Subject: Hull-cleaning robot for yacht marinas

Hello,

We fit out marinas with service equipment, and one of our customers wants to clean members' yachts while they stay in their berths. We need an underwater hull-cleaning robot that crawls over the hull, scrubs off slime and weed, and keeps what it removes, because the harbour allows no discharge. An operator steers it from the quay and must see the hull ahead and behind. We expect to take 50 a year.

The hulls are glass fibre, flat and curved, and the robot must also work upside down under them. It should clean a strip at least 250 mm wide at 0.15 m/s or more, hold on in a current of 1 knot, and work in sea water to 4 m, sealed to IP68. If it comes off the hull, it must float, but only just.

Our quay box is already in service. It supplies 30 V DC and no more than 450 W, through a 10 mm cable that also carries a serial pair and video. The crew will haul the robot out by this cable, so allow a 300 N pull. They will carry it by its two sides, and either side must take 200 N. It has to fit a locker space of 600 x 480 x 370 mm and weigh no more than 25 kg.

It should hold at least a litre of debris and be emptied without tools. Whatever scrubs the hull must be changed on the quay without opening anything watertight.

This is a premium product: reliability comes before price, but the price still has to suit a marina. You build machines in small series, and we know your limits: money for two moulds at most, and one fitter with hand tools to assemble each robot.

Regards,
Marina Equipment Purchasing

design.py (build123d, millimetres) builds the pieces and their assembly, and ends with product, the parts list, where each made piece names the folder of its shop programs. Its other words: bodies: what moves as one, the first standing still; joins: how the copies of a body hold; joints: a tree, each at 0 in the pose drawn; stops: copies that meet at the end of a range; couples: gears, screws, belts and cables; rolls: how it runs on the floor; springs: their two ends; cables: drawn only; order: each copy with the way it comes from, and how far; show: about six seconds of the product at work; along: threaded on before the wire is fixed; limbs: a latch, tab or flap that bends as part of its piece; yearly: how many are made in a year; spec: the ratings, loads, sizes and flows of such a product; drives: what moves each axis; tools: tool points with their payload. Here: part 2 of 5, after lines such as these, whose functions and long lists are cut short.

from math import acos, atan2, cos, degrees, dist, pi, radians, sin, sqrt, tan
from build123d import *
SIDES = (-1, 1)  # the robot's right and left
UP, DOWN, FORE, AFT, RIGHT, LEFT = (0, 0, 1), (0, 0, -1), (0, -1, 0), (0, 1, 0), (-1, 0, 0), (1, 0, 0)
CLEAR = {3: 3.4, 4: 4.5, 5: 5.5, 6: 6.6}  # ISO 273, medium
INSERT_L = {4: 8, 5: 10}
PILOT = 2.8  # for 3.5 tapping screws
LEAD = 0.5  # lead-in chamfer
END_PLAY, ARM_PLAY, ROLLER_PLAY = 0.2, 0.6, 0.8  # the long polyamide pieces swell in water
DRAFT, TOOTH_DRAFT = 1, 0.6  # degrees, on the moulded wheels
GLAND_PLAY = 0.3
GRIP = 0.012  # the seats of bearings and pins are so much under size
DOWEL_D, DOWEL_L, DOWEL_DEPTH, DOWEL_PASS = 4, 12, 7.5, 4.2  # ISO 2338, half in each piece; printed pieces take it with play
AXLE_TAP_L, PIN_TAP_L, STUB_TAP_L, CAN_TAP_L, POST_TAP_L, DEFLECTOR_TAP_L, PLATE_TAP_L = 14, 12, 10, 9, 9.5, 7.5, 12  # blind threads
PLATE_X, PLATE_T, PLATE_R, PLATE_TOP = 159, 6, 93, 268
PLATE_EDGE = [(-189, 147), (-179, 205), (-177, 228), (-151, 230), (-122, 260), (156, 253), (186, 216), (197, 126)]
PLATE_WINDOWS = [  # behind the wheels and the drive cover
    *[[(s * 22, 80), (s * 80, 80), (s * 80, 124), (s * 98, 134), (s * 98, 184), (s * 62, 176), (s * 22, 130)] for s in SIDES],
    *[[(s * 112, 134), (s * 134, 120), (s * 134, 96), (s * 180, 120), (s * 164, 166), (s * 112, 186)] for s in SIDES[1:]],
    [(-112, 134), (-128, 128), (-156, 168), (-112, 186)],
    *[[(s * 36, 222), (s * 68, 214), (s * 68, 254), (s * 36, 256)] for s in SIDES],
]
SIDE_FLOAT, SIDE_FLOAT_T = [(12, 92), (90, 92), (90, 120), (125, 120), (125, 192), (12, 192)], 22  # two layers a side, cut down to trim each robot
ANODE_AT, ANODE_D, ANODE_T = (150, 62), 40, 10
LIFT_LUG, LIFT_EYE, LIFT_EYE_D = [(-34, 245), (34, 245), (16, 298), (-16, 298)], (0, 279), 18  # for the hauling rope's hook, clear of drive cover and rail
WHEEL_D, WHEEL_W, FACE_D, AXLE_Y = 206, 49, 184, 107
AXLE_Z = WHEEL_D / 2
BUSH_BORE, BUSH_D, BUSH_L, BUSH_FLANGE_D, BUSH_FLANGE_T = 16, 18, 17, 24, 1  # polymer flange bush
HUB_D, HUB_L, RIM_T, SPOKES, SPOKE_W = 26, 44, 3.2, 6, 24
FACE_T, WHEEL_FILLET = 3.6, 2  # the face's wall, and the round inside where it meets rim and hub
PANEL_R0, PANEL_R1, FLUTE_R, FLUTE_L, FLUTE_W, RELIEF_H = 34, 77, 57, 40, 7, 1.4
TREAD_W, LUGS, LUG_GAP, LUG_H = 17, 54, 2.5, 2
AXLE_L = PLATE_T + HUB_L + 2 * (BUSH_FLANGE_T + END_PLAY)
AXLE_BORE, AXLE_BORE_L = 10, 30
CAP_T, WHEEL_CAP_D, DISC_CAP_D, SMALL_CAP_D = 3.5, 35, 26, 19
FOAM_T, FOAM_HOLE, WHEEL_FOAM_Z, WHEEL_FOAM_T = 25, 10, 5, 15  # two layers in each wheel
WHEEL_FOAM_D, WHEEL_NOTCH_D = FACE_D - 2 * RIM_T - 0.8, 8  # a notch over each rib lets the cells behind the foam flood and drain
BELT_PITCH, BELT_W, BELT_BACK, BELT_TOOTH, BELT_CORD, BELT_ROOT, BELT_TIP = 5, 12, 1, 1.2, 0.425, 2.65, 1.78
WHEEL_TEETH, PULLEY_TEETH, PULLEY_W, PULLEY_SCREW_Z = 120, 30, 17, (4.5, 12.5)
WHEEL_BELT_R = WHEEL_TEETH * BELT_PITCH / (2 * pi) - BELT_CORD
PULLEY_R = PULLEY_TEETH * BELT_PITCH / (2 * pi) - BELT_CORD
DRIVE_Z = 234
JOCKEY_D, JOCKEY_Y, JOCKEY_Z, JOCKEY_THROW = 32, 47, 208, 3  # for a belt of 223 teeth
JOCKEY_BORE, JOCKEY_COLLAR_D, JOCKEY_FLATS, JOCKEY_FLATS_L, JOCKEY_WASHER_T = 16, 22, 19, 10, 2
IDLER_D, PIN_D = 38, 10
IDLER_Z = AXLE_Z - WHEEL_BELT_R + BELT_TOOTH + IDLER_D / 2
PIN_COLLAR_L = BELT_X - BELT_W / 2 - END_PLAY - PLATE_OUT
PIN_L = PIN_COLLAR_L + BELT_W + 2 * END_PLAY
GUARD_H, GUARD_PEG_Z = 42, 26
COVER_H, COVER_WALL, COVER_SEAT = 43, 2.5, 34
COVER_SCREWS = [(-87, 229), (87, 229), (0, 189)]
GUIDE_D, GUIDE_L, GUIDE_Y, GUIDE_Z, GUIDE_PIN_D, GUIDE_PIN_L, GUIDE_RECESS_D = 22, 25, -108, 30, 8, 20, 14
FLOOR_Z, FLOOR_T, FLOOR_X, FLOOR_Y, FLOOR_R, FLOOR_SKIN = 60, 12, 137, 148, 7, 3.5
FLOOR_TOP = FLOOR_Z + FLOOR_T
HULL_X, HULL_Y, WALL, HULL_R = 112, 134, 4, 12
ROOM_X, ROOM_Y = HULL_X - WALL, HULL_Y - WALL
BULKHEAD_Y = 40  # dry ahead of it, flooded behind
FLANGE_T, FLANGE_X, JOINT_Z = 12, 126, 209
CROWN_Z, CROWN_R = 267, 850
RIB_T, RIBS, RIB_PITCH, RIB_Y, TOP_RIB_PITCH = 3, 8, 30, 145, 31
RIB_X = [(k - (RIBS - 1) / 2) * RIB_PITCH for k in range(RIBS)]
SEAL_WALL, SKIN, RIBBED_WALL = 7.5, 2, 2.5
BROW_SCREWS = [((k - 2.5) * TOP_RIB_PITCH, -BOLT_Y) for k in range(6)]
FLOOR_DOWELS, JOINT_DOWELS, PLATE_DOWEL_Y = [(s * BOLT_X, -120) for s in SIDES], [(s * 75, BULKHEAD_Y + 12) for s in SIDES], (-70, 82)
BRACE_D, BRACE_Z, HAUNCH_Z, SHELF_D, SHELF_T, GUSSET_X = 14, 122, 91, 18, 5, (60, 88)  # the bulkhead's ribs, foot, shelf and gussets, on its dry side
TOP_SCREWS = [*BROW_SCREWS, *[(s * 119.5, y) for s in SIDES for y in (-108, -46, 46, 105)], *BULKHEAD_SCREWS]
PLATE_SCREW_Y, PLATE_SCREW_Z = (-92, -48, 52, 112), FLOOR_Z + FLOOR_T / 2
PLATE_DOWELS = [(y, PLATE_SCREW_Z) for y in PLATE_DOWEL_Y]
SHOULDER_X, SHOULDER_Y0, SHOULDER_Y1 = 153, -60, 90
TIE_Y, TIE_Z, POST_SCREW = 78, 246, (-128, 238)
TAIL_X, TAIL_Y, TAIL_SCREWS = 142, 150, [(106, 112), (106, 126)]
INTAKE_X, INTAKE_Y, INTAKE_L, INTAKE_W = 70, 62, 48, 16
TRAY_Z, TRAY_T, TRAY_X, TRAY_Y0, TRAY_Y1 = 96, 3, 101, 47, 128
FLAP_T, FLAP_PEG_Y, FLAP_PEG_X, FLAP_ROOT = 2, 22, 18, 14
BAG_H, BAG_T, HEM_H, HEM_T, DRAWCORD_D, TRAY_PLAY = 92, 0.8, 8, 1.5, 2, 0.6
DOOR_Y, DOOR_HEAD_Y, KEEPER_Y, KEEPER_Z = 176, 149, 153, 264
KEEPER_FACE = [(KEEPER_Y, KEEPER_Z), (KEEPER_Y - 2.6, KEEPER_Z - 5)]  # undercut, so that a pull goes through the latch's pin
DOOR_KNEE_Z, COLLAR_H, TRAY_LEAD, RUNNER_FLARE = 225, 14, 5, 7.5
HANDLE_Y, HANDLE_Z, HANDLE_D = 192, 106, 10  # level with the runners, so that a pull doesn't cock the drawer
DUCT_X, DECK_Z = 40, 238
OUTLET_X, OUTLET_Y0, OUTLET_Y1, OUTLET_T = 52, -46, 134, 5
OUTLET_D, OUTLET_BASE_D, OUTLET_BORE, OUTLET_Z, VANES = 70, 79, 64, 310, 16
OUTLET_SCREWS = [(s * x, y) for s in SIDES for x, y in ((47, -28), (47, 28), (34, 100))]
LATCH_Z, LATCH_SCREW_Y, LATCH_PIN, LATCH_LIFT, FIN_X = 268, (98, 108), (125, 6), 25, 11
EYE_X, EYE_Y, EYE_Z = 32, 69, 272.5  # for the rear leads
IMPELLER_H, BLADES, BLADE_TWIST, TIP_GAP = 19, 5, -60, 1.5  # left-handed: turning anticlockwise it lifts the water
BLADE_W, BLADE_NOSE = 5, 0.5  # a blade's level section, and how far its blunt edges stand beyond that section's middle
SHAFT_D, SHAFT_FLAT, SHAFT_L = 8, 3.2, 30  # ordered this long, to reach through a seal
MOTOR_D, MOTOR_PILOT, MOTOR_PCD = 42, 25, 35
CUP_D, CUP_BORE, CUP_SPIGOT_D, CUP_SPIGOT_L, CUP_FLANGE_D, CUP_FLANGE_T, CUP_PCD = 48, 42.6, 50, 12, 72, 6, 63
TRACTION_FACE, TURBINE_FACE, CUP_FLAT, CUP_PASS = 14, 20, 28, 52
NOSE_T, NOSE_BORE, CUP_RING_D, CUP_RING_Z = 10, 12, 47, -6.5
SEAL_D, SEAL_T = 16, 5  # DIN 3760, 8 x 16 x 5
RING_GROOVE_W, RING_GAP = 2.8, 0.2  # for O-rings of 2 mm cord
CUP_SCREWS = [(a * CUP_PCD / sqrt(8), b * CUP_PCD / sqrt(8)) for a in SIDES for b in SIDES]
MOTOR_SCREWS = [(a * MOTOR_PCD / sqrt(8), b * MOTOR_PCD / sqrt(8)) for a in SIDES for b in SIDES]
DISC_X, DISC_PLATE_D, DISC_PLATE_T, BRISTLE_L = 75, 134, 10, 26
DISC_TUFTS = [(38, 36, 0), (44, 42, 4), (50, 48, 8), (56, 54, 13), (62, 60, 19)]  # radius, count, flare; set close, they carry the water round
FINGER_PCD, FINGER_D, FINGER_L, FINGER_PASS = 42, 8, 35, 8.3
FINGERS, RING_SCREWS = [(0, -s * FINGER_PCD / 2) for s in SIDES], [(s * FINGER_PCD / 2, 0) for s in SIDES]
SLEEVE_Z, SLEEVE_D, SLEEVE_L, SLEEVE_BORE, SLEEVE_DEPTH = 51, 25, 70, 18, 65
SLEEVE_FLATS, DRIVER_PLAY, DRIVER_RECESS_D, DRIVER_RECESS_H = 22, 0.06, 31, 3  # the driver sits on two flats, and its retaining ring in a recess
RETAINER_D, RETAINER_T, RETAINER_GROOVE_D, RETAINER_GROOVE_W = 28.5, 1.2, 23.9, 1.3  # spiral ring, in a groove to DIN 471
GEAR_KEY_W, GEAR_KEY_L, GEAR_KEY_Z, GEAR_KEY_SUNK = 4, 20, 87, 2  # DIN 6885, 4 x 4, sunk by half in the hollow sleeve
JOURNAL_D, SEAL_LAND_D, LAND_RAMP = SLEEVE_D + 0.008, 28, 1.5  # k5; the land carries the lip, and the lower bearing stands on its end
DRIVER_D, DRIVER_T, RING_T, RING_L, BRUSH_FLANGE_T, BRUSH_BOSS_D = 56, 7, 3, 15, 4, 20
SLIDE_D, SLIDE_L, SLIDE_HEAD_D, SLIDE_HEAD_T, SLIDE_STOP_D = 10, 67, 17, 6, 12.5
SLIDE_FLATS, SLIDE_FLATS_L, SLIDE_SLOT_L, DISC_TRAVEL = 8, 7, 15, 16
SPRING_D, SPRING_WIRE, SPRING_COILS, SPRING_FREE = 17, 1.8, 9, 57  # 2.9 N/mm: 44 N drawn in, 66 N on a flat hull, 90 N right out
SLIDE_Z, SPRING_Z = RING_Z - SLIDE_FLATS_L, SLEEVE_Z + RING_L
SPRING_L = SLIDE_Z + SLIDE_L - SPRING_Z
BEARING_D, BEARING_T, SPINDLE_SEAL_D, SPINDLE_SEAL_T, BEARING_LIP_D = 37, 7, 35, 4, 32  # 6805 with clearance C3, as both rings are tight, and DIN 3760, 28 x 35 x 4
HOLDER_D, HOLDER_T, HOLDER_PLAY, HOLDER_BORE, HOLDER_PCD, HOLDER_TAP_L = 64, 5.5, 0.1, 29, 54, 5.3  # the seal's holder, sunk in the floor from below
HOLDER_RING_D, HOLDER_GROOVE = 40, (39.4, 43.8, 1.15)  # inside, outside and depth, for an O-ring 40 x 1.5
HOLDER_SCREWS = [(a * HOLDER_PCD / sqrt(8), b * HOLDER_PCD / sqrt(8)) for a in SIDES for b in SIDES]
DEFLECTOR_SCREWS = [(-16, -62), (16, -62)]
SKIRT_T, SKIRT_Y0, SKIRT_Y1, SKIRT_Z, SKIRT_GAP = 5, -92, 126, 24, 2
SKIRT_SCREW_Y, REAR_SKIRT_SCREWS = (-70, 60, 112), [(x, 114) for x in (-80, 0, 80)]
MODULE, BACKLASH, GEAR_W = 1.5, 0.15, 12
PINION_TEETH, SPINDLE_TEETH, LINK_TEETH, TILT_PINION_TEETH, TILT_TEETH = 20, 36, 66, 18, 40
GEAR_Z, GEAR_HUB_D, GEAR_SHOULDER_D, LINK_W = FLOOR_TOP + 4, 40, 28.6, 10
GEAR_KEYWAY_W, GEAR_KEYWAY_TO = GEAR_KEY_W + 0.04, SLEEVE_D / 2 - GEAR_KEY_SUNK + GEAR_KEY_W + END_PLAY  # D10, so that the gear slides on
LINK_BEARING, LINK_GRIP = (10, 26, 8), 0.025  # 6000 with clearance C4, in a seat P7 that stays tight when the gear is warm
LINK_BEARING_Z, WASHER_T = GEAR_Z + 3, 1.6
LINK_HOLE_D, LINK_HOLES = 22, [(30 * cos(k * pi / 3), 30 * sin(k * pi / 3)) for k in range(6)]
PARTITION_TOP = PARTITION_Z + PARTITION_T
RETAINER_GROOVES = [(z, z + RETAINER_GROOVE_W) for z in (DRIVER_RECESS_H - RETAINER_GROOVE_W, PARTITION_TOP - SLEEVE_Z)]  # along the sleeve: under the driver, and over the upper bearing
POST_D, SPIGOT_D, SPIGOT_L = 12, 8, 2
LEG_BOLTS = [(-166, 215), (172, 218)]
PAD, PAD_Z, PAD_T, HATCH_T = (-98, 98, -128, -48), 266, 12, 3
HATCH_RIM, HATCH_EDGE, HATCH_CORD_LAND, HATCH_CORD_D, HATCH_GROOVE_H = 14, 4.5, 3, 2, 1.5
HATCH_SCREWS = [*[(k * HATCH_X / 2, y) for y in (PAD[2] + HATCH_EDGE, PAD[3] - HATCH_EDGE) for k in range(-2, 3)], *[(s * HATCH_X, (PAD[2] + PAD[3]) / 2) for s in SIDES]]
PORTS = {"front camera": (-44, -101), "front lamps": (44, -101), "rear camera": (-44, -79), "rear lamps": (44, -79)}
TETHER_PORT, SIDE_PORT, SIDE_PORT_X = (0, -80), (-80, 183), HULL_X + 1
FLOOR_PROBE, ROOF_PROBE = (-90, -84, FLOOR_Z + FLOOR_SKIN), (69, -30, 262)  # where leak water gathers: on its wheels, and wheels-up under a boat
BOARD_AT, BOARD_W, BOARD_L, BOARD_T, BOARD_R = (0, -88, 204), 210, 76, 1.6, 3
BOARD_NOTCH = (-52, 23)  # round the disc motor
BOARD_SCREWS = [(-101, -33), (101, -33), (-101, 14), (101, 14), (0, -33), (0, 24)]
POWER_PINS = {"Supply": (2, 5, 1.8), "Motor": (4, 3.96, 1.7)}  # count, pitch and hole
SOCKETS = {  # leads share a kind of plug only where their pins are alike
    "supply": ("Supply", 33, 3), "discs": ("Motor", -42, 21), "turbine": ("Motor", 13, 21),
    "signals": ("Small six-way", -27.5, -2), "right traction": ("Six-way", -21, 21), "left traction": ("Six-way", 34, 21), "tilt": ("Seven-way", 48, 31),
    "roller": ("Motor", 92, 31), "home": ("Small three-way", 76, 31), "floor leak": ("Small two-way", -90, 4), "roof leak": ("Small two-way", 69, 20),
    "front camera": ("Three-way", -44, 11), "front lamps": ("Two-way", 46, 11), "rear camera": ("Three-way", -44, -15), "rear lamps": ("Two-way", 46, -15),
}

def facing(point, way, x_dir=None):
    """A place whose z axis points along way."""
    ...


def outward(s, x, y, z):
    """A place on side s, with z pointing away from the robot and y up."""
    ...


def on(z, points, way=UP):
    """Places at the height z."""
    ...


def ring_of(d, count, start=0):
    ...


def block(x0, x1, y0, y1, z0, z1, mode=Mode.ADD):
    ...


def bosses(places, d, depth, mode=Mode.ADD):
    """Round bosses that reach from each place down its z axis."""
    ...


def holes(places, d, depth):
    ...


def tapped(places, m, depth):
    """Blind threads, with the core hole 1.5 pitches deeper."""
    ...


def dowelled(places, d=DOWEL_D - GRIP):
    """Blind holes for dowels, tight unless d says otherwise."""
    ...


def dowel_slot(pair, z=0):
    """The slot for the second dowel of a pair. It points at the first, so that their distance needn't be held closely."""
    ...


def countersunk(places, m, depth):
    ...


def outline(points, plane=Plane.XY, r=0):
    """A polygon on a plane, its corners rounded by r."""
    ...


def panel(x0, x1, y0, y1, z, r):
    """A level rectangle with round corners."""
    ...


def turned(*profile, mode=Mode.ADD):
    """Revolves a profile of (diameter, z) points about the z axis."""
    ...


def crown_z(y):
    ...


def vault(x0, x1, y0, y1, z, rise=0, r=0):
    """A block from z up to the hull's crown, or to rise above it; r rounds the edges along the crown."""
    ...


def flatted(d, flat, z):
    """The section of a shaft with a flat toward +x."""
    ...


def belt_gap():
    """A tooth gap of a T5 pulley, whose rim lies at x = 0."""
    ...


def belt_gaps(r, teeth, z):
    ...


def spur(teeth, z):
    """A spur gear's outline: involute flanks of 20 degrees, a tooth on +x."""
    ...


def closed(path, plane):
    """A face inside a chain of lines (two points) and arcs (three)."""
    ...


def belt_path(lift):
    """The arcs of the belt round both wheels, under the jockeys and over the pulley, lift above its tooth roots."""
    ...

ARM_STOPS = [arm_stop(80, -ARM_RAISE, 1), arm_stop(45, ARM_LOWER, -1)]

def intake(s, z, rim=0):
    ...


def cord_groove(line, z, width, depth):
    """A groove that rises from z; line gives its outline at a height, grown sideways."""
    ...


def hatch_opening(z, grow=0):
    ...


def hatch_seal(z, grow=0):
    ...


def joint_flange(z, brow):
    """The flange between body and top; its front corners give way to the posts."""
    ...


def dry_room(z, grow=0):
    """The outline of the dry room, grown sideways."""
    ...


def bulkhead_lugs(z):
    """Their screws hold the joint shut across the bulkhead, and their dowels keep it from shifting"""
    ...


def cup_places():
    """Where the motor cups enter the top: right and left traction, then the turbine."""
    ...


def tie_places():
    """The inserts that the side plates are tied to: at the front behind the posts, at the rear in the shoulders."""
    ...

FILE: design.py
def make_top():
    seat = JOINT_Z + FLANGE_T
    ties = tie_places()
    roof_screws = [*OUTLET_SCREWS, *[(s * x, y) for s in SIDES for x, y in TAIL_SCREWS]]
    with BuildPart() as top:
        # Roof, with a sloping brow that is scalloped into ribs
        extrude(panel(-HULL_X, HULL_X, -HULL_Y, 0, JOINT_Z, HULL_R), CROWN_Z - JOINT_Z + 1)
        block(-HULL_X, HULL_X, -HULL_R, HULL_Y, JOINT_Z, CROWN_Z + 1)
        extrude(outline([(-RIB_Y, seat), (-RIB_Y + 1, 240), (-HULL_Y - 1, 258), (-ROOM_Y + 10, 258), (-ROOM_Y + 10, seat)], Plane.YZ), HULL_X - 4, both=True)
        add(vault(-PLATE_X, PLATE_X, -FLOOR_Y, FLOOR_Y, JOINT_Z), mode=Mode.INTERSECT)
        with BuildSketch(Plane.XY.offset(seat)):
            with Locations(*[(x, -HULL_Y - 12) for x, y in BROW_SCREWS]):
                RectangleRounded(TOP_RIB_PITCH - 3, 24, 9)
        extrude(amount=CROWN_Z, mode=Mode.SUBTRACT)
        add(joint_flange(JOINT_Z, FLOOR_Y))
        # Shoulders over the traction motors, open underneath
        add(vault(-SHOULDER_X, SHOULDER_X, SHOULDER_Y0, SHOULDER_Y1, seat, 0, 14))
        add(vault(HULL_X, SHOULDER_X - 6, SHOULDER_Y0 + 3, SHOULDER_Y1 - 3, seat, -6), mode=Mode.SUBTRACT)
        add(vault(-SHOULDER_X + 6, -HULL_X, SHOULDER_Y0 + 3, SHOULDER_Y1 - 3, seat, -6), mode=Mode.SUBTRACT)
        for place in cup_places()[:2]:
            bosses([place], CUP_SPIGOT_D + 7, PLATE_X - FLANGE_X - 1)
            bosses([place * Pos(x, y) for x, y in CUP_SCREWS], 10, 14)
            bosses([place], 2 * (DRIVE_Z - JOINT_Z) - 1, PLATE_X - ROOM_X)
        for s in SIDES:
            block(s * HULL_X, s * (SHOULDER_X - 6), -16, 16, DRIVE_Z, CROWN_Z - 5.5)
        # Dry room and filter chamber
        with BuildPart(mode=Mode.SUBTRACT):
            extrude(dry_room(JOINT_Z), CROWN_Z)
            block(-ROOM_X, ROOM_X, BULKHEAD_Y + WALL, HULL_Y, seat, CROWN_Z)
            block(-ROOM_X, ROOM_X, BULKHEAD_Y + SEAL_WALL, HULL_Y, JOINT_Z, seat)
            add(vault(-PLATE_X, PLATE_X, -FLOOR_Y, FLOOR_Y, JOINT_Z, -WALL), mode=Mode.INTERSECT)
        bulkhead_lugs(seat)
        for x in (s * x for s in SIDES for x in GUSSET_X):  # gussets from the roof to the bulkhead
            gusset = [(BULKHEAD_Y, JOINT_Z + 1), (BULKHEAD_Y - WALL, JOINT_Z + 1), (BULKHEAD_Y - SHELF_D, CROWN_Z - 3), (BULKHEAD_Y, CROWN_Z - 3)]
            extrude(outline(gusset, Plane.YZ.offset(x)), RIB_T / 2, both=True)
        # Duct from the filter chamber to the turbine
        add(vault(-DUCT_X - WALL, DUCT_X + WALL, -DUCT_X - WALL, BULKHEAD_Y + WALL, DECK_Z - WALL, -1))
        bosses(cup_places()[2:], CUP_FLANGE_D + 3, CUP_SPIGOT_L + 1)
        extrude(panel(-DUCT_X, DUCT_X, -DUCT_X, BULKHEAD_Y + 24, DECK_Z, 8), CROWN_Z, mode=Mode.SUBTRACT)
        # Frame for the hatch, and screw bosses
        extrude(panel(*PAD, PAD_Z, HATCH_EDGE), -PAD_T)
        extrude(hatch_opening(PAD_Z), -PAD_T, mode=Mode.SUBTRACT)
        add(cord_groove(hatch_seal, PAD_Z - HATCH_GROOVE_H, RING_GROOVE_W, HATCH_GROOVE_H), mode=Mode.SUBTRACT)
        bosses([Location((x, y, crown_z(y) - 1)) for x, y in roof_screws], 9, 13)
        bosses(ties, 12, 15)
        x, y, z = ROOF_PROBE
        extrude(panel(x - 10, x + 10, y - 6, y + 5, z, 2), WALL / 2)  # a level seat for the leak probe
        for place in cup_places():
            holes([place], CUP_SPIGOT_D + RING_GAP, CUP_SPIGOT_L + 1)
            with Locations(place):
                Cone(CUP_SPIGOT_D / 2, CUP_PASS / 2, 2, align=(Align.CENTER, Align.CENTER, Align.MAX), mode=Mode.SUBTRACT)  # lead-in for the O-ring
            holes([place * Pos(x, y) for x, y in CUP_SCREWS], 5, INSERT_L[4] + 1)
        holes(cup_places()[:2], MOTOR_D + 2, PLATE_X - ROOM_X + 1)
        holes(ties, 6, INSERT_L[5] + 1)
        holes(on(seat, TOP_SCREWS), CLEAR[4], FLANGE_T)
        holes(on(CROWN_Z, [(x, y) for x, y in TOP_SCREWS if abs(x) > HULL_X and SHOULDER_Y0 < y < SHOULDER_Y1]), 9, 12)  # for the driver
        holes([Location((x, y, crown_z(y) + 1)) for x, y in roof_screws], PILOT, 12)
        holes([Location((0, y, crown_z(y) + 1)) for y in LATCH_SCREW_Y], CLEAR[3], 3.5)  # clear the latch screws' tips
        holes(on(PAD_Z, HATCH_SCREWS), 5, INSERT_L[4] + 1)
        dowelled(on(JOINT_Z, JOINT_DOWELS, DOWN), DOWEL_PASS)
    return top.part


def make_hatch():
    """Through it the motors and sockets are plugged, and the fuses changed"""
    with BuildPart() as hatch:
        extrude(panel(*PAD, 0, HATCH_EDGE), HATCH_T)
        holes(on(HATCH_T, HATCH_SCREWS), CLEAR[4], HATCH_T)
        holes(on(HATCH_T, PORTS.values()), 12 + GLAND_PLAY, HATCH_T)
        holes(on(HATCH_T, [TETHER_PORT]), 16 + GLAND_PLAY, HATCH_T)
    return hatch.part


def corner_post():
    """The white post between a front corner of the top and the side plate."""
    profile = [((-146, 208), (-146, 230)), ((-146, 230), (-138, 250), (-118, 260)), ((SHOULDER_Y0 - 1, 264), (SHOULDER_Y0 - 1, 208))]
    hollow = [((-143, 200), (-143, 230)), ((-143, 230), (-136, 248), (-118, 257)), ((SHOULDER_Y0 - 4, 261), (SHOULDER_Y0 - 4, 200))]
    with BuildPart() as post:
        extrude(closed(profile, Plane.YZ.offset(HULL_X)), PLATE_X - HULL_X, dir=(1, 0, 0))
        extrude(closed(hollow, Plane.YZ.offset(HULL_X)), PLATE_X - HULL_X - 3, dir=(1, 0, 0), mode=Mode.SUBTRACT)
        block(HULL_X, FLANGE_X + 1, -HULL_Y, 0, 200, JOINT_Z + FLANGE_T + 6, Mode.SUBTRACT)
        bosses([outward(1, PLATE_X, -TIE_Y, TIE_Z)], 13, PLATE_X - HULL_X)
        bosses([outward(1, PLATE_X, *POST_SCREW)], 9, 14)
        holes([outward(1, PLATE_X, -TIE_Y, TIE_Z)], CLEAR[5], PLATE_X - HULL_X)
        holes([outward(1, PLATE_X, *POST_SCREW)], PILOT, 14)
        holes([outward(1, PLATE_X, *COVER_SCREWS[0])], 6, WALL)  # clears the cover screw's tip
    return post.part


def make_left_post():
    return corner_post()


def make_right_post():
    with BuildPart() as post:
        add(mirror(corner_post(), Plane.YZ, mode=Mode.PRIVATE))
    return post.part


def tail_seat(y):
    return crown_z(y) + 5


def tail_cap():
    """The black cap between a rear corner of the top and the side plate."""
    y0, y1, z0 = SHOULDER_Y1 + 1, TAIL_Y, JOINT_Z + FLANGE_T + 6
    with BuildPart() as cap:
        add(vault(HULL_X - 16, TAIL_X, y0, y1, z0, 4))
        extrude(outline([(TAIL_X - 12, CROWN_Z), (TAIL_X + 1, CROWN_Z), (TAIL_X + 1, 246)], Plane.XZ), -2 * y1, mode=Mode.SUBTRACT)
        add(vault(0, HULL_X, y0, y1, z0, 0), mode=Mode.SUBTRACT)
        add(vault(HULL_X, TAIL_X - 12, y0 + 3, y1 - 3, z0, 0), mode=Mode.SUBTRACT)
        block(HULL_X, TAIL_X - 3, y0 + 3, y1 - 3, z0, 244, Mode.SUBTRACT)
        block(0, HULL_X + 1, HULL_Y, y1, z0, CROWN_Z, Mode.SUBTRACT)
        bosses([Location((x, y, tail_seat(y))) for x, y in TAIL_SCREWS], 8, 3)
        holes([Location((x, y, tail_seat(y))) for x, y in TAIL_SCREWS], 4, 7)
    return cap.part


def make_left_tail_cap():
    return tail_cap()


def make_right_tail_cap():
    with BuildPart() as cap:
        add(mirror(tail_cap(), Plane.YZ, mode=Mode.PRIVATE))
    return cap.part


def make_side_plate():
    """x is the robot's y, y its z."""
    front, rear, low = PLATE_EDGE[0], PLATE_EDGE[-1], AXLE_Z - PLATE_R
    with BuildPart() as plate:
        with BuildSketch() as sketch:
            with BuildLine():
                Polyline(*PLATE_EDGE[:5])
                ThreePointArc(PLATE_EDGE[4], (0, PLATE_TOP), PLATE_EDGE[5])
                Polyline(*PLATE_EDGE[5:])
                ThreePointArc(rear, (AXLE_Y + PLATE_R, AXLE_Z), (AXLE_Y, low))
                Line((AXLE_Y, low), (-AXLE_Y, low))
                ThreePointArc((-AXLE_Y, low), (-AXLE_Y - PLATE_R, AXLE_Z), front)
            make_face()
            fillet([v for v in sketch.vertices() if v.Y > 200], 12)
            for corners in PLATE_WINDOWS:
                add(outline(corners, r=6), mode=Mode.SUBTRACT)
        extrude(amount=PLATE_T)
        extrude(outline(LIFT_LUG, r=10), PLATE_T)
        holes(on(PLATE_T, [(0, DRIVE_Z)]), CUP_PASS, PLATE_T)
        for points, d, kind in PLATE_HOLES:
            holes(on(PLATE_T, points), d, PLATE_T)
        extrude(dowel_slot(PLATE_DOWELS), PLATE_T, mode=Mode.SUBTRACT)
    return plate.part


PLATE_HOLES = [
    ([(-AXLE_Y, AXLE_Z), (AXLE_Y, AXLE_Z)], BUSH_BORE, "ream"),
    ([(0, IDLER_Z)], PIN_D, "ream"),
    (PLATE_DOWELS[:1], DOWEL_D, "ream"),
    ([(0, IDLER_Z + GUARD_PEG_Z)], 6, "drill"),
    ([LIFT_EYE], LIFT_EYE_D, "drill"),
    ([*[(y, DRIVE_Z + z) for y, z in CUP_SCREWS], POST_SCREW], CLEAR[4], "drill"),
    ([*[(y, PLATE_SCREW_Z) for y in PLATE_SCREW_Y], (-TIE_Y, TIE_Z), (TIE_Y, TIE_Z)], CLEAR[5], "drill"),
    ([(y, SKIRT_Z) for y in SKIRT_SCREW_Y], 4, "tap"),
    (COVER_SCREWS, 5, "tap"),
    ([*LEG_BOLTS, (GUIDE_Y, GUIDE_Z), *[(s * (JOCKEY_Y - JOCKEY_THROW), JOCKEY_Z) for s in SIDES], *ARM_STOPS, ANODE_AT], 6, "tap"),
]


def make_side_float():
    """Closed-cell foam between the hull and a side plate"""
    with BuildPart() as foam:
        extrude(outline(SIDE_FLOAT, r=6), SIDE_FLOAT_T)
    return foam.part


def board_corners():
    w, l, (x, y) = BOARD_W / 2, BOARD_L / 2, BOARD_NOTCH
    return [(-w, -l), (w, -l), (w, l), (x, l), (x, y), (-w, y)]


def make_board():
    with BuildPart() as board:
        extrude(outline(board_corners(), r=BOARD_R), BOARD_T)
        holes(on(BOARD_T, BOARD_SCREWS), 3.2, BOARD_T)
        for kind, (count, pitch, d) in POWER_PINS.items():
            holes(on(BOARD_T, [(x + (n - (count - 1) / 2) * pitch, y) for k, x, y in SOCKETS.values() if k == kind for n in range(count)]), d, BOARD_T)
    return board.part


# The water's way: intakes, flaps, bag, duct, turbine, outlet

def flap_pegs(s):
    return [(s * INTAKE_X + k * FLAP_PEG_X, INTAKE_Y + FLAP_PEG_Y) for k in SIDES]


def collar(z, grow):
    """The outline of the bead that the bag is drawn over."""
    return panel(-TRAY_X - grow, TRAY_X + grow, TRAY_Y0 - grow, TRAY_Y1 + grow, z, 10 + grow)


def make_filter_drawer():
    """The tray that carries flaps and bag, and the ribbed door that shuts the filter chamber"""
    deck, head, back, nose = TRAY_Z + TRAY_T, crown_z(HULL_Y) - 1, DOOR_Y - 9, BULKHEAD_Y + WALL + 0.5
    with BuildPart() as drawer:
        extrude(outline([(HULL_Y, TRAY_Z), (back - 14, TRAY_Z), (back, TRAY_Z + 14), (back, DOOR_KNEE_Z), (DOOR_HEAD_Y, head), (HULL_Y, head)], Plane.YZ), HULL_X, both=True)
        for x in RIB_X:
            rib = [(back - 14, TRAY_Z), (DOOR_Y, TRAY_Z + 23), (DOOR_Y, DOOR_KNEE_Z - 3), (DOOR_HEAD_Y + 2, head - 2), (DOOR_HEAD_Y - 6, TRAY_Z + 20)]
            extrude(outline(rib, Plane.YZ.offset(x)), RIB_T / 2, both=True)
        for x in (RIB_X[2], RIB_X[-3]):
            cheek = [(back - 14, TRAY_Z), (HANDLE_Y, HANDLE_Z - HANDLE_D / 2 + 1), (HANDLE_Y, HANDLE_Z + HANDLE_D / 2 - 1), (back - 1, TRAY_Z + 34), (back - 1, TRAY_Z + 13)]
            extrude(outline(cheek, Plane.YZ.offset(x)), RIB_T, both=True)
        bosses([outward(1, RIB_X[-3] + RIB_T, HANDLE_Y, HANDLE_Z)], HANDLE_D, 2 * (RIB_X[-3] + RIB_T))
        extrude(outline([(HULL_Y, deck), (back - 15, deck), (back - 3, deck + 12), (back - 3, DOOR_KNEE_Z - 1), (DOOR_HEAD_Y - 2, head - 3), (HULL_Y, head - 3)], Plane.YZ), ROOM_X, both=True, mode=Mode.SUBTRACT)
        keeper = [(HULL_Y + 0.5, head - 1), (HULL_Y + 0.5, KEEPER_Z - 6), (KEEPER_Y - 1.5, KEEPER_Z), *KEEPER_FACE, (KEEPER_FACE[1][0], head - 3), (DOOR_HEAD_Y - 1, head - 1)]  # its ramp rises at 19 degrees
        extrude(outline(keeper, Plane.YZ), 12, both=True)
        # The tray's nose is cut back at the corners and underneath, to find the runners
        half = [(ROOM_X + 0.5, HULL_Y + 1), (ROOM_X + 0.5, nose + TRAY_LEAD), (ROOM_X + 0.5 - TRAY_LEAD, nose)]
        extrude(outline([*half, *[(-x, y) for x, y in half[::-1]]], Plane.XY.offset(TRAY_Z)), TRAY_T)
        extrude(outline([(nose, TRAY_Z), (nose + TRAY_LEAD, TRAY_Z), (nose, TRAY_Z + 2)], Plane.YZ), HULL_X, both=True, mode=Mode.SUBTRACT)
        extrude(collar(deck, -HEM_T), HEM_H)
        extrude(collar(deck + HEM_H, 0), COLLAR_H - HEM_H)
        extrude(collar(deck, -HEM_T - 2), COLLAR_H, mode=Mode.SUBTRACT)
        for s in SIDES:
            extrude(intake(s, TRAY_Z), TRAY_T, mode=Mode.SUBTRACT)
            bosses(on(deck + FLAP_T, flap_pegs(s)), 4, FLAP_T)
            with Locations(*on(deck + FLAP_T, flap_pegs(s))):
                Cone(2.7, 1.5, 2.5, align=(Align.CENTER, Align.CENTER, Align.MIN))
    return drawer.part


def make_door_float():
    """Closed-cell foam in the door's hollow"""
    with BuildPart() as foam:
        extrude(panel(1 - ROOM_X, ROOM_X - 1, 116, 222, 0, 6), FOAM_T)
    return foam.part


def make_flap():
    """Non-return flap, buttoned on two pegs"""
    with BuildPart() as flap:
        extrude(panel(-INTAKE_L / 2 - 3, INTAKE_L / 2 + 3, -INTAKE_W / 2 - 3, FLAP_PEG_Y + 6, 0, 7), FLAP_T)
        holes(on(FLAP_T, [(k * FLAP_PEG_X, FLAP_PEG_Y) for k in SIDES]), 4, FLAP_T)
    return flap.part


def make_filter_bag():
    """Its hem is tied under the bead of the drawer's collar"""
    with BuildPart() as bag:
        extrude(collar(0, BAG_T - HEM_T), HEM_H)
        extrude(collar(HEM_H - BAG_T, BAG_T), BAG_H - HEM_H + BAG_T)
        extrude(collar(0, -HEM_T), HEM_H, mode=Mode.SUBTRACT)
        extrude(collar(HEM_H, 0), BAG_H - HEM_H - BAG_T, mode=Mode.SUBTRACT)
        with Locations((0, (TRAY_Y0 + TRAY_Y1) / 2, BAG_H)):
            with GridLocations(16, 16, 12, 4):
                Box(11, 11, 4 * BAG_T, mode=Mode.SUBTRACT)  # the open area of the mesh
    return bag.part


def cord_ring(section, d):
    """A round cord along the edge of a level face."""
    with BuildPart() as cord:
        line = section.wire()
        with BuildSketch(Plane(line @ 0, z_dir=line % 0)):
            Circle(d / 2)
        sweep(path=line)
    return cord.part


def make_drawcord():
    return cord_ring(collar(0, BAG_T - HEM_T + DRAWCORD_D / 2), DRAWCORD_D)  # its knot is left off


def outlet_seat(y):
    return crown_z(y) + OUTLET_T - 2

def make_outlet_cover():
    base = CROWN_Z - 2
    with BuildPart() as cover:
        add(vault(-OUTLET_X, OUTLET_X, OUTLET_Y0, OUTLET_Y1, JOINT_Z, OUTLET_T, 3))
        turned((0, base), (OUTLET_BASE_D, base), (OUTLET_D, OUTLET_Z - 1), (OUTLET_D - 2, OUTLET_Z), (0, OUTLET_Z))
        extrude(panel(-14, 14, LATCH_SCREW_Y[0] - 8, OUTLET_Y1, LATCH_Z - 16, 2), 16)
        for s in SIDES:
            extrude(outline([(30, base), (30, CROWN_Z + 14), (88, LATCH_Z), (88, base - 4)], Plane.YZ.offset(s * FIN_X)), 1.5, both=True)
            block(s * (EYE_X - 6), s * (EYE_X + 6), EYE_Y - 3, EYE_Y + 3, base, EYE_Z + 4.5)
        holes([facing((s * EYE_X, EYE_Y + 4, EYE_Z), AFT) for s in SIDES], 5, 8)
        for s in SIDES:
            block(s * EYE_X - 1.5, s * EYE_X + 1.5, EYE_Y - 3, EYE_Y + 3, EYE_Z, EYE_Z + 4.5, Mode.SUBTRACT)  # the leads snap in
        add(vault(-PLATE_X, PLATE_X, -FLOOR_Y, FLOOR_Y, JOINT_Z - 1), mode=Mode.SUBTRACT)
        holes(on(OUTLET_Z, [(0, 0)]), OUTLET_BORE, OUTLET_Z - base)
        # Grille: dished vanes round a hub
        with BuildPart():
            with PolarLocations(0, VANES):
                add(extrude(outline([(4, OUTLET_Z - 12), (OUTLET_BORE / 2 + 1, OUTLET_Z - 12), (OUTLET_BORE / 2 + 1, OUTLET_Z), (4, OUTLET_Z - 5)], Plane.XZ), 0.8, both=True, mode=Mode.PRIVATE))
            bosses(on(OUTLET_Z - 4, [(0, 0)]), 12, 8)
        holes([Location((x, y, outlet_seat(y) + 6)) for x, y in OUTLET_SCREWS], 7.4, 6)
        holes([Location((x, y, outlet_seat(y))) for x, y in OUTLET_SCREWS], 4, 6)
        holes(on(LATCH_Z, [(0, y) for y in LATCH_SCREW_Y]), 2.3, 10)
    return cover.part


def make_impeller():
    """Axial impeller on the motor's flatted shaft"""
    with BuildPart() as blade:
        for k in range(4):
            with BuildSketch(Plane.XY.offset(1 + (IMPELLER_H - 3) * k / 3).rotated((0, 0, BLADE_TWIST * k / 3))):
                with Locations((7, 0)):
                    Rectangle(OUTLET_BORE / 2 - TIP_GAP - 7, BLADE_W, align=(Align.MIN, Align.CENTER))
        loft()
        for turn, side in ((0, 1), (BLADE_TWIST, -1)):  # both edges end on a land of 1 mm or more
            split(bisect_by=Plane(Rot(0, 0, turn) * facing((0, side * BLADE_NOSE, 0), (0, side, 0))), keep=Keep.BOTTOM)
    with BuildPart() as impeller:
        turned((0, 0), (28, 0), (24, IMPELLER_H - 1), (22, IMPELLER_H), (0, IMPELLER_H))
        with PolarLocations(0, BLADES, start_angle=-5):
            add(blade.part)
        extrude(flatted(SHAFT_D + 0.1, SHAFT_FLAT + 0.05, 0), IMPELLER_H - 2, mode=Mode.SUBTRACT)
        holes(on(IMPELLER_H, [(0, 0)]), CLEAR[4], 2)
    return impeller.part


def make_deflector():
    """Fills the wedge between the discs."""
    with BuildPart() as deflector:
        with BuildSketch():
            add(outline([(-33, -72), (33, -72), (33, -64), (12, -40), (12, 52), (-12, 52), (-12, -40), (-33, -64)], r=3))
        extrude(amount=-8)
        extrude(outline([(-33, -72), (33, -72), (33, -64), (0, -33), (-33, -64)], r=3), -20)
        holes(on(-20, DEFLECTOR_SCREWS, DOWN), 8, 6)
        holes(on(0, DEFLECTOR_SCREWS), CLEAR[4], 20)
    return deflector.part


def motor_cup(stand, face):
    """Carries a motor into the dry hull, with an O-ring outside and a lip seal in its nose; its flange lies stand above the top"""
    nose, head, ring0, ring1 = face + NOSE_T, stand + CUP_FLANGE_T, CUP_RING_Z - RING_GROOVE_W / 2, CUP_RING_Z + RING_GROOVE_W / 2
    with BuildPart() as cup:
        turned((0, -CUP_SPIGOT_L), (CUP_SPIGOT_D - 2, -CUP_SPIGOT_L), (CUP_SPIGOT_D, 1 - CUP_SPIGOT_L), (CUP_SPIGOT_D, ring0), (CUP_RING_D, ring0), (CUP_RING_D, ring1), (CUP_SPIGOT_D, ring1),
               (CUP_SPIGOT_D, stand), (CUP_FLANGE_D, stand), (CUP_FLANGE_D, head), (CUP_D, head), (CUP_D, nose - LEAD), (CUP_D - 2 * LEAD, nose), (0, nose))
        motor_seat(-CUP_SPIGOT_L, face, CUP_BORE, MOTOR_PILOT)
        countersunk(on(nose, MOTOR_SCREWS), 4, NOSE_T)
        holes(on(head, CUP_SCREWS), CLEAR[4], CUP_FLANGE_T)
    return cup.part


def make_traction_cup():
    """It goes in through the side plate behind its motor's lead, which is then plugged through the hatch"""
    with BuildPart() as cup:
        add(motor_cup(PLATE_T, TRACTION_FACE))
        for s in SIDES:
            block(-CUP_FLANGE_D, CUP_FLANGE_D, s * CUP_FLAT, s * CUP_FLANGE_D, 0, TRACTION_FACE, Mode.SUBTRACT)
    return cup.part


def make_turbine_cup():
    return motor_cup(0, TURBINE_FACE)


def motor_seat(mouth, face, bore, pilot):
    """The bore for a motor, the recess for its pilot and, in the nose, the seat of its lip seal."""
    nose = face + NOSE_T
    turned((0, mouth), (bore + 0.6, mouth), (bore, mouth + 0.3), (bore, face), (pilot, face), (pilot, face + 2.5), (NOSE_BORE, face + 2.5), (NOSE_BORE, nose - SEAL_T),
           (SEAL_D, nose - SEAL_T), (SEAL_D, nose - LEAD), (SEAL_D + 2 * LEAD, nose), (0, nose), mode=Mode.SUBTRACT)


# Running gear

def make_wheel():
    """Moulded; it parts at the inner side of the belt's teeth."""
    face, ridge, seat = WHEEL_W - 1.5, WHEEL_W - TREAD_W, FACE_D - 2 * RIM_T
    under, band, taper = face - FACE_T, WHEEL_W - FACE_T, 2 * tan(radians(DRAFT))
    lean = tan(radians(TOOTH_DRAFT))
    wide, narrow = [WHEEL_BELT_R + lean * (WHEEL_W / 2 - 2 - z) for z in (TREAD_W, ridge)]  # the teeth are true to size near the belt's middle
    with BuildPart() as wheel:
        turned((seat, 0), (FACE_D - taper * TREAD_W, 0), (FACE_D, TREAD_W), (2 * wide, TREAD_W), (2 * narrow, ridge), (FACE_D, ridge),
               (FACE_D - taper * (TREAD_W - 1), WHEEL_W - 1), (FACE_D - 2, WHEEL_W), (164, WHEEL_W), (161, face), (56, face), (54, face + 1), (49, face + 1), (47, face), (WHEEL_CAP_D + 1.2, face), (WHEEL_CAP_D + 1, HUB_L),
               (BUSH_D + 1, HUB_L), (BUSH_D, HUB_L - LEAD), (BUSH_D, LEAD), (BUSH_D + 1, 0), (HUB_D - 1.5, 0), (HUB_D, HUB_L - 3.5),
               (WHEEL_CAP_D + 4, HUB_L - 3.5), (WHEEL_CAP_D + 10, under), (164, under), (168, band), (seat - taper * band, band))
        corners = [(seat - taper * band, band), (HUB_D, HUB_L - 3.5)]
        fillet([e for e in wheel.edges().filter_by(GeomType.CIRCLE) if any(dist((2 * e.radius, e.arc_center.Z), corner) < 0.01 for corner in corners)], WHEEL_FILLET)
        with BuildPart(mode=Mode.PRIVATE) as gap:
            extrude(outline(belt_gap(), Plane((narrow, 0, ridge))), TREAD_W - ridge, taper=TOOTH_DRAFT)
        with PolarLocations(0, WHEEL_TEETH, start_angle=180 / WHEEL_TEETH):
            add(gap.part, mode=Mode.SUBTRACT)
        with BuildPart(mode=Mode.PRIVATE) as rib:
            extrude(outline([(-1, band + 0.3), (-0.8, WHEEL_FOAM_Z + 2 * WHEEL_FOAM_T), (0.8, WHEEL_FOAM_Z + 2 * WHEEL_FOAM_T), (1, band + 0.3)], Plane.YZ.offset(HUB_D / 2 - 1)), (seat - HUB_D) / 2 + 2)
            bosses(on(WHEEL_W, [(0, 0)]), WHEEL_CAP_D + 2, WHEEL_W - HUB_L, Mode.SUBTRACT)
        with PolarLocations(0, SPOKES):
            add(rib.part)
        # Relief: six sunk panels, and a flute in each spoke
        with BuildSketch(Plane.XY.offset(face)) as relief:
            Circle(PANEL_R1)
            Circle(PANEL_R0, mode=Mode.SUBTRACT)
            with PolarLocations(PANEL_R1 / 2, SPOKES):
                Rectangle(PANEL_R1 + 2, SPOKE_W, mode=Mode.SUBTRACT)
            fillet(relief.vertices(), 3)
            with PolarLocations(FLUTE_R, SPOKES):
                SlotOverall(FLUTE_L, FLUTE_W)
        extrude(amount=-RELIEF_H, mode=Mode.SUBTRACT)
    return wheel.part


def make_tread():
    with BuildPart() as tread:
        with BuildSketch(Plane.XZ) as section:
            Polygon((FACE_D / 2, 0), (WHEEL_D / 2, 0), (WHEEL_D / 2, TREAD_W), (FACE_D / 2, TREAD_W), align=None)
            fillet(section.vertices().group_by(Axis.Y)[-1].sort_by(Axis.X)[-1], 4)
        revolve(axis=Axis.Z)
        with BuildSketch():
            with PolarLocations(WHEEL_D / 2, LUGS, start_angle=0.01):
                Rectangle(2 * LUG_H, LUG_GAP)
        extrude(amount=TREAD_W, mode=Mode.SUBTRACT)
    return tread.part


def make_wheel_float():
    """Closed-cell foam in the wheel's hollow"""
    with BuildPart() as foam:
        turned((HUB_D - 0.8, 0), (WHEEL_FOAM_D, 0), (WHEEL_FOAM_D, WHEEL_FOAM_T), (HUB_D - 0.8, WHEEL_FOAM_T))
        holes(on(WHEEL_FOAM_T, ring_of(WHEEL_FOAM_D, SPOKES)), WHEEL_NOTCH_D, WHEEL_FOAM_T)
    return foam.part


def make_axle():
    """Pressed through the side plate from inside"""
    seat, journal = BUSH_BORE + 0.04, BUSH_BORE - 0.07
    with BuildPart() as axle:
        turned((0, -2), (21, -2), (22, -1.5), (22, 0), (seat, 0), (seat, PLATE_T - LEAD), (journal, PLATE_T), (journal, AXLE_L - LEAD), (journal - 2 * LEAD, AXLE_L), (0, AXLE_L))
        tapped(on(AXLE_L, [(0, 0)]), 5, AXLE_TAP_L)
        holes(on(-2, [(0, 0)], DOWN), AXLE_BORE, AXLE_BORE_L)
    return axle.part


def cap(d, m):
    with BuildPart() as disc:
        turned((0, 0), (d, 0), (d, CAP_T - 0.8), (d - 1.6, CAP_T), (0, CAP_T))
        countersunk(on(CAP_T, [(0, 0)]), m, CAP_T)
    return disc.part


def make_wheel_cap():
    return cap(WHEEL_CAP_D, 5)


def make_brush_cap():
    return cap(DISC_CAP_D, 5)


def make_small_cap():
    return cap(SMALL_CAP_D, 5)


def make_idler_pin():
    """Pressed into the side plate up to its collar"""
    seat, journal = PIN_D + 0.035, PIN_D - 0.1
    with BuildPart() as pin:
        turned((0, 0.2 - PLATE_T), (seat - 1, 0.2 - PLATE_T), (seat, 1 - PLATE_T), (seat, 0), (15, 0), (15, PIN_COLLAR_L), (journal, PIN_COLLAR_L), (journal, PIN_L - 0.3), (journal - 0.6, PIN_L), (0, PIN_L))
        tapped(on(PIN_L, [(0, 0)]), 5, PIN_TAP_L)
    return pin.part


def make_jockey_sleeve():
    """An eccentric: a spanner on its flats turns it to tension the belt, and its bolt then clamps it to the side plate"""
    journal = JOCKEY_BORE - 0.1
    with BuildPart() as sleeve:
        turned((0, 0), (JOCKEY_COLLAR_D - 0.6, 0), (JOCKEY_COLLAR_D, 0.3), (JOCKEY_COLLAR_D, PIN_COLLAR_L), (journal, PIN_COLLAR_L), (journal, PIN_L - 0.3), (journal - 0.6, PIN_L), (0, PIN_L))
        holes(on(PIN_L, [(-JOCKEY_THROW, 0)]), CLEAR[6], PIN_L)
        for s in SIDES:
            block(-JOCKEY_COLLAR_D, JOCKEY_COLLAR_D, s * JOCKEY_FLATS / 2, s * JOCKEY_COLLAR_D, PIN_COLLAR_L - JOCKEY_FLATS_L, PIN_COLLAR_L, Mode.SUBTRACT)
    return sleeve.part


def plain_roller(d, bore):
    with BuildPart() as roller:
        turned((bore, 0), (d - 1, 0), (d, LEAD), (d, BELT_W - LEAD), (d - 1, BELT_W), (bore, BELT_W))
    return roller.part


def make_idler():
    return plain_roller(IDLER_D, PIN_D)


def make_jockey():
    return plain_roller(JOCKEY_D, JOCKEY_BORE)


def make_guide_roller():
    waist = GUIDE_L / 2
    with BuildPart() as roller:
        turned((0, 0), (GUIDE_D - 2, 0), (GUIDE_D, 1), (GUIDE_D, waist - 1), (GUIDE_D - 4, waist - 1), (GUIDE_D - 4, waist + 1), (GUIDE_D, waist + 1), (GUIDE_D, GUIDE_L - 1), (GUIDE_D - 2, GUIDE_L), (0, GUIDE_L))
        holes(on(GUIDE_L, [(0, 0)]), GUIDE_PIN_D, GUIDE_L)
        holes(on(GUIDE_L, [(0, 0)]), GUIDE_RECESS_D, GUIDE_L - GUIDE_PIN_L + 2 * END_PLAY)
    return roller.part


def make_idler_guard():
    """Three-cornered, round the idler's axis; z = 0 is the side plate."""
    with BuildPart() as guard:
        extrude(outline([(-33, -15), (33, -15), (0, 42)], Plane.XY.offset(PIN_L), 6), GUARD_H - PIN_L)
        extrude(outline([(-9, IDLER_D / 2 + 1), (9, IDLER_D / 2 + 1), (0, 39)], r=2), PIN_L)
        bosses(on(0, [(0, GUARD_PEG_Z)]), 5.8, 6)
        holes(on(GUARD_H, [(0, 0)]), SMALL_CAP_D + 0.6, 2.5)
        holes(on(GUARD_H, [(0, 0)]), CLEAR[5], GUARD_H)
    return guard.part


def drive_cover_outline(inset, z):
    """The cover follows both wheels underneath."""
    with BuildSketch(Plane.XY.offset(z)) as sketch:
        with BuildLine():
            Polyline((88 - inset / 2, 257 - inset), (106 - inset, 234), (104 - inset, 208), (24, 170 + inset), (-24, 170 + inset), (-104 + inset, 208), (-106 + inset, 234), (-88 + inset / 2, 257 - inset))
            ThreePointArc((-88 + inset / 2, 257 - inset), (0, 267 - inset), (88 - inset / 2, 257 - inset))
        make_face()
        with Locations((-AXLE_Y, AXLE_Z), (AXLE_Y, AXLE_Z)):
            Circle(WHEEL_D / 2 + 5 + inset, mode=Mode.SUBTRACT)
        fillet([v for v in sketch.vertices() if v.Y < 240], 16 - inset)
        fillet([v for v in sketch.vertices() if v.Y > 250], 6 - inset)
    return sketch.sketch


def make_drive_cover():
    """x is the robot's y, y its z; z = 0 is the side plate."""
    crease = 243

    def bevel(drop):
        with BuildSketch(Plane.YZ) as sketch:
            Polygon((160, COVER_H - drop), (crease, COVER_H - drop), (crease + 30, COVER_H - 6 - drop), (crease + 30, COVER_H + 5), (160, COVER_H + 5), align=None)
            fillet(sketch.vertices().sort_by_distance((crease, COVER_H - drop))[0], 15)
        return sketch.sketch

    with BuildPart() as cover:
        extrude(drive_cover_outline(0, 0), COVER_H + 1)
        extrude(bevel(0), WHEEL_D, both=True, mode=Mode.SUBTRACT)
        fillet([e for e in cover.edges() if e.bounding_box().min.Z > COVER_H - 6 and e.bounding_box().size.X < WHEEL_D - 20], 2)
        with BuildPart(mode=Mode.SUBTRACT):
            extrude(drive_cover_outline(COVER_WALL, 0), COVER_H)
            extrude(bevel(COVER_WALL), WHEEL_D, both=True, mode=Mode.SUBTRACT)
        for s in SIDES:
            block(s * 30, s * 72, 175, 215, 0, PIN_L + 3, Mode.SUBTRACT)  # for the belt and its jockey
        bosses(on(COVER_H - 1, COVER_SCREWS), 14, COVER_H - 1)
        holes(on(COVER_H, COVER_SCREWS), 10.5, COVER_H - COVER_SEAT)
        holes(on(COVER_H, COVER_SCREWS), CLEAR[5], COVER_H)
    return cover.part


def make_belt():
    with BuildPart() as belt:
        extrude(closed(belt_path(BELT_BACK), Plane.XY), BELT_W / 2, both=True)
        extrude(closed(belt_path(0), Plane.XY), BELT_W / 2, both=True, mode=Mode.SUBTRACT)
        with BuildSketch():  # teeth are drawn on the run along the hull only
            with Locations(*[(k * BELT_PITCH, AXLE_Z - WHEEL_BELT_R) for k in range(-15, 16)]):
                Polygon((-BELT_ROOT / 2, 0), (BELT_ROOT / 2, 0), (BELT_TIP / 2, BELT_TOOTH), (-BELT_TIP / 2, BELT_TOOTH), align=None)
        extrude(amount=BELT_W / 2, both=True)
    return belt.part


def make_pulley():
    with BuildPart() as pulley:
        turned((SHAFT_D, 0), (2 * PULLEY_R, 0), (2 * PULLEY_R, PULLEY_W), (SHAFT_D, PULLEY_W))
        extrude(belt_gaps(PULLEY_R, PULLEY_TEETH, 0), PULLEY_W, mode=Mode.SUBTRACT)
        holes([facing((PULLEY_R, 0, z), (1, 0, 0)) for z in PULLEY_SCREW_Z], 5, PULLEY_R)
    return pulley.part


def strip_brush(length, top, spine):
    """A strip brush along x: a holder down to spine, bristles below it."""
    with BuildPart() as strip:
        block(-length / 2, length / 2, 0, SKIRT_T, spine, top)
        with Locations((0, SKIRT_T / 2, SKIRT_GAP)):
            with GridLocations(7, 0, int(length / 7), 1):
                Box(6.2, 3, spine - SKIRT_GAP, align=(Align.CENTER, Align.CENTER, Align.MIN))
    return strip.part


def make_side_skirt():
    middle = (SKIRT_Y0 + SKIRT_Y1) / 2
    with BuildPart() as skirt:
        add(strip_brush(SKIRT_Y1 - SKIRT_Y0, SKIRT_Z + 8, SKIRT_Z - 6))
        holes([facing((y - middle, 0, SKIRT_Z), FORE) for y in SKIRT_SCREW_Y], CLEAR[4], SKIRT_T)
    return skirt.part


def make_rear_skirt():
    length = 2 * (PLATE_X - SKIRT_T - 1)
    with BuildPart() as skirt:
        add(strip_brush(length, FLOOR_Z, 36))
        block(-length / 2, length / 2, -14, 0, FLOOR_Z - 2, FLOOR_Z)
        holes(on(FLOOR_Z, [(x, y - SKIRT_Y1 + SKIRT_T) for x, y in REAR_SKIRT_SCREWS]), CLEAR[4], 2)
    return skirt.part


# Disc brushes and their gear train

def gear_key_outline(x):
    with BuildSketch(Plane.YZ.offset(x)) as sketch:
        with Locations((0, GEAR_KEY_Z - SLEEVE_Z)):
            SlotOverall(GEAR_KEY_L, GEAR_KEY_W, rotation=90)
    return sketch.sketch


def make_sleeve():
    """Blind, so that the slide runs wet and only the turning joint needs a seal. The seal comes on from below, up a ramp, onto a hard-chromed land."""
    shoulder, end = FLOOR_TOP - BEARING_T - SLEEVE_Z, SLEEVE_D - DRIVER_PLAY
    with BuildPart() as sleeve:
        turned((SLEEVE_BORE + 1, 0), (end - 2 * LEAD, 0), (end, LEAD), (end, DRIVER_T), (SEAL_LAND_D - LAND_RAMP, DRIVER_T), (SEAL_LAND_D, DRIVER_T + LAND_RAMP), (SEAL_LAND_D, shoulder),
               (JOURNAL_D, shoulder), (JOURNAL_D, SLEEVE_L - 2), (SLEEVE_D - 2, SLEEVE_L), (0, SLEEVE_L), (0, SLEEVE_DEPTH), (SLEEVE_BORE, SLEEVE_DEPTH), (SLEEVE_BORE, LEAD))
        for z0, z1 in RETAINER_GROOVES:
            turned((RETAINER_GROOVE_D, z0), (SEAL_LAND_D, z0), (SEAL_LAND_D, z1), (RETAINER_GROOVE_D, z1), mode=Mode.SUBTRACT)
        for s in SIDES:
            block(-SLEEVE_D, SLEEVE_D, s * (SLEEVE_FLATS - DRIVER_PLAY) / 2, s * SLEEVE_D, 0, DRIVER_T, Mode.SUBTRACT)
        extrude(gear_key_outline(SLEEVE_D / 2 - GEAR_KEY_SUNK), GEAR_KEY_W, mode=Mode.SUBTRACT)
    return sleeve.part


def driver_bore(z):
    with BuildSketch(Plane.XY.offset(z)) as sketch:
        Circle(SLEEVE_D / 2)
        Rectangle(2 * SLEEVE_D, SLEEVE_FLATS, mode=Mode.INTERSECT)
    return sketch.sketch


def make_driver():
    """It carries the fingers and the guide ring, flings grit away from the seal, and comes off the sleeve to free the seal's holder."""
    with BuildPart() as driver:
        turned((DRIVER_RECESS_D, 0), (DRIVER_D - 2 * LEAD, 0), (DRIVER_D, LEAD), (DRIVER_D, DRIVER_T), (0, DRIVER_T), (0, DRIVER_RECESS_H), (DRIVER_RECESS_D, DRIVER_RECESS_H))
        extrude(driver_bore(0), DRIVER_T, mode=Mode.SUBTRACT)
        holes(on(DRIVER_T, FINGERS), FINGER_D - GRIP, DRIVER_T)
        holes(on(DRIVER_T, RING_SCREWS), 4, DRIVER_T)
    return driver.part


def make_seal_holder():
    """Screwed into the floor from below, so that a worn seal is changed with the hull closed. Its narrow gap to the land keeps grit from the lip."""
    d, seat, (inside, outside, depth) = HOLDER_D - HOLDER_PLAY, HOLDER_T - SPINDLE_SEAL_T, HOLDER_GROOVE
    with BuildPart() as holder:
        turned((HOLDER_BORE, 0), (d - 2 * LEAD, 0), (d, LEAD), (d, HOLDER_T - LEAD), (d - 2 * LEAD, HOLDER_T), (SPINDLE_SEAL_D + 2 * LEAD, HOLDER_T), (SPINDLE_SEAL_D, HOLDER_T - LEAD),
               (SPINDLE_SEAL_D, seat), (HOLDER_BORE, seat))
        turned((inside, HOLDER_T - depth), (outside, HOLDER_T - depth), (outside, HOLDER_T), (inside, HOLDER_T), mode=Mode.SUBTRACT)
        countersunk(on(0, HOLDER_SCREWS, DOWN), 3, HOLDER_T)
    return holder.part


def make_guide_ring():
    """Centred in the sleeve and screwed to the driver; its ends stop the slide both ways."""
    spigot = SLEEVE_BORE - 0.04
    with BuildPart() as ring:
        turned((SLIDE_D, 0), (DRIVER_D, 0), (DRIVER_D, RING_T), (spigot, RING_T), (spigot, RING_T + RING_L - LEAD), (spigot - 1, RING_T + RING_L), (SLIDE_D, RING_T + RING_L))
        holes(on(RING_T, FINGERS), FINGER_PASS, RING_T)
        countersunk(on(0, RING_SCREWS, DOWN), 4, RING_T)
    return ring.part


def make_slide_shaft():
    """Its collar meets the guide ring at the end of the stroke; its flats keep it from turning with the brush screw."""
    d, stop, top = SLIDE_D - 0.1, SPRING_Z + DISC_TRAVEL - SLIDE_Z, SLIDE_L + SLIDE_HEAD_T
    with BuildPart() as shaft:
        turned((0, 0), (d - 0.8, 0), (d, 0.4), (d, stop), (SLIDE_STOP_D, stop), (SLIDE_STOP_D, SLIDE_L), (SLIDE_HEAD_D, SLIDE_L), (SLIDE_HEAD_D, top - LEAD), (SLIDE_HEAD_D - 1, top), (0, top))
        tapped(on(0, [(0, 0)], DOWN), 5, PIN_TAP_L)
        for s in SIDES:
            block(-SLIDE_D, SLIDE_D, s * SLIDE_FLATS / 2, s * SLIDE_D, 0, SLIDE_FLATS_L + END_PLAY, Mode.SUBTRACT)
    return shaft.part


def make_disc_spring():
    with BuildPart() as spring:
        turned((SPRING_D - 2 * SPRING_WIRE, 0), (SPRING_D, 0), (SPRING_D, SPRING_L), (SPRING_D - 2 * SPRING_WIRE, SPRING_L))
    return spring.part


def slide_slot(z):
    with BuildSketch(Plane.XY.offset(z)) as sketch:
        SlotOverall(SLIDE_SLOT_L, SLIDE_FLATS + 0.1)
    return sketch.sketch


def make_brush_flange():
    """Its boss centres the brush, its slot takes the slide shaft's flats, and the fingers slide in its two holes."""
    top, boss = DISC_PLATE_T + BRUSH_FLANGE_T, BRUSH_BOSS_D - 0.1
    with BuildPart() as flange:
        turned((CLEAR[5], 0.3), (boss - 1, 0.3), (boss, 0.8), (boss, DISC_PLATE_T), (DRIVER_D, DISC_PLATE_T), (DRIVER_D, top), (CLEAR[5], top))
        extrude(slide_slot(top), -SLIDE_FLATS_L, mode=Mode.SUBTRACT)
        holes(on(top, FINGERS), FINGER_PASS, BRUSH_FLANGE_T)
    return flange.part


def make_disc_brush():
    with BuildPart() as brush:
        turned((BRUSH_BOSS_D, 0), (DISC_PLATE_D, 0), (DISC_PLATE_D, DISC_PLATE_T - 2), (DISC_PLATE_D - 4, DISC_PLATE_T), (BRUSH_BOSS_D, DISC_PLATE_T))
        holes(on(DISC_PLATE_T, FINGERS), FINGER_PASS, DISC_PLATE_T)
        holes(on(DISC_PLATE_T, ring_of(FINGER_PCD, 2)), 5, DISC_PLATE_T)
        tufts = [Rot(0, 0, 360 * k / count) * Pos(r, 0, 1.5) * Rot(0, 180 - flare, 0) for r, count, flare in DISC_TUFTS for k in range(count)]
        with Locations(*tufts):
            Cone(2.3, 2.9, BRISTLE_L + 1.5, align=(Align.CENTER, Align.CENTER, Align.MIN))
    return brush.part


def make_spindle_gear():
    """Keyed to the sleeve. It stands on the lower bearing's inner ring, and the upper one keeps it there."""
    low, top = GEAR_Z - FLOOR_TOP, PARTITION_TOP - BEARING_T - FLOOR_TOP - 0.1
    with BuildPart() as gear:
        extrude(spur(SPINDLE_TEETH, low), GEAR_W)
        turned((0, 0), (GEAR_SHOULDER_D, 0), (GEAR_SHOULDER_D, low), (GEAR_HUB_D, low), (GEAR_HUB_D, top - 2.5), (GEAR_SHOULDER_D, top - 2.5), (GEAR_SHOULDER_D, top), (0, top))
        holes(on(top, [(0, 0)]), SLEEVE_D + 0.04, top)
        block(0, GEAR_KEYWAY_TO, -GEAR_KEYWAY_W / 2, GEAR_KEYWAY_W / 2, 0, top, Mode.SUBTRACT)
    return gear.part


def make_link_gear():
    """The one gear between the spindles, so that both turn the same way."""
    bore, outer, width = LINK_BEARING
    with BuildPart() as gear:
        extrude(spur(LINK_TEETH, 0), LINK_W)
        turned((0, 0), (outer - 3, 0), (outer - 3, LINK_W - width), (outer - LINK_GRIP, LINK_W - width), (outer - LINK_GRIP, LINK_W - LEAD), (outer + 1, LINK_W), (0, LINK_W), mode=Mode.SUBTRACT)
        holes(on(LINK_W, LINK_HOLES), LINK_HOLE_D, LINK_W)
    return gear.part


def make_link_post():
    bore, outer, width = LINK_BEARING
    collar, spigot = LINK_BEARING_Z - FLOOR_TOP, SPIGOT_D - 0.04
    with BuildPart() as post:
        turned((CLEAR[4], -SPIGOT_L), (spigot - 0.6, -SPIGOT_L), (spigot, 0.3 - SPIGOT_L), (spigot, 0), (14, 0), (14, collar), (bore, collar), (bore, collar + width - 0.6), (bore - 0.8, collar + width - END_PLAY), (CLEAR[4], collar + width - END_PLAY))
    return post.part
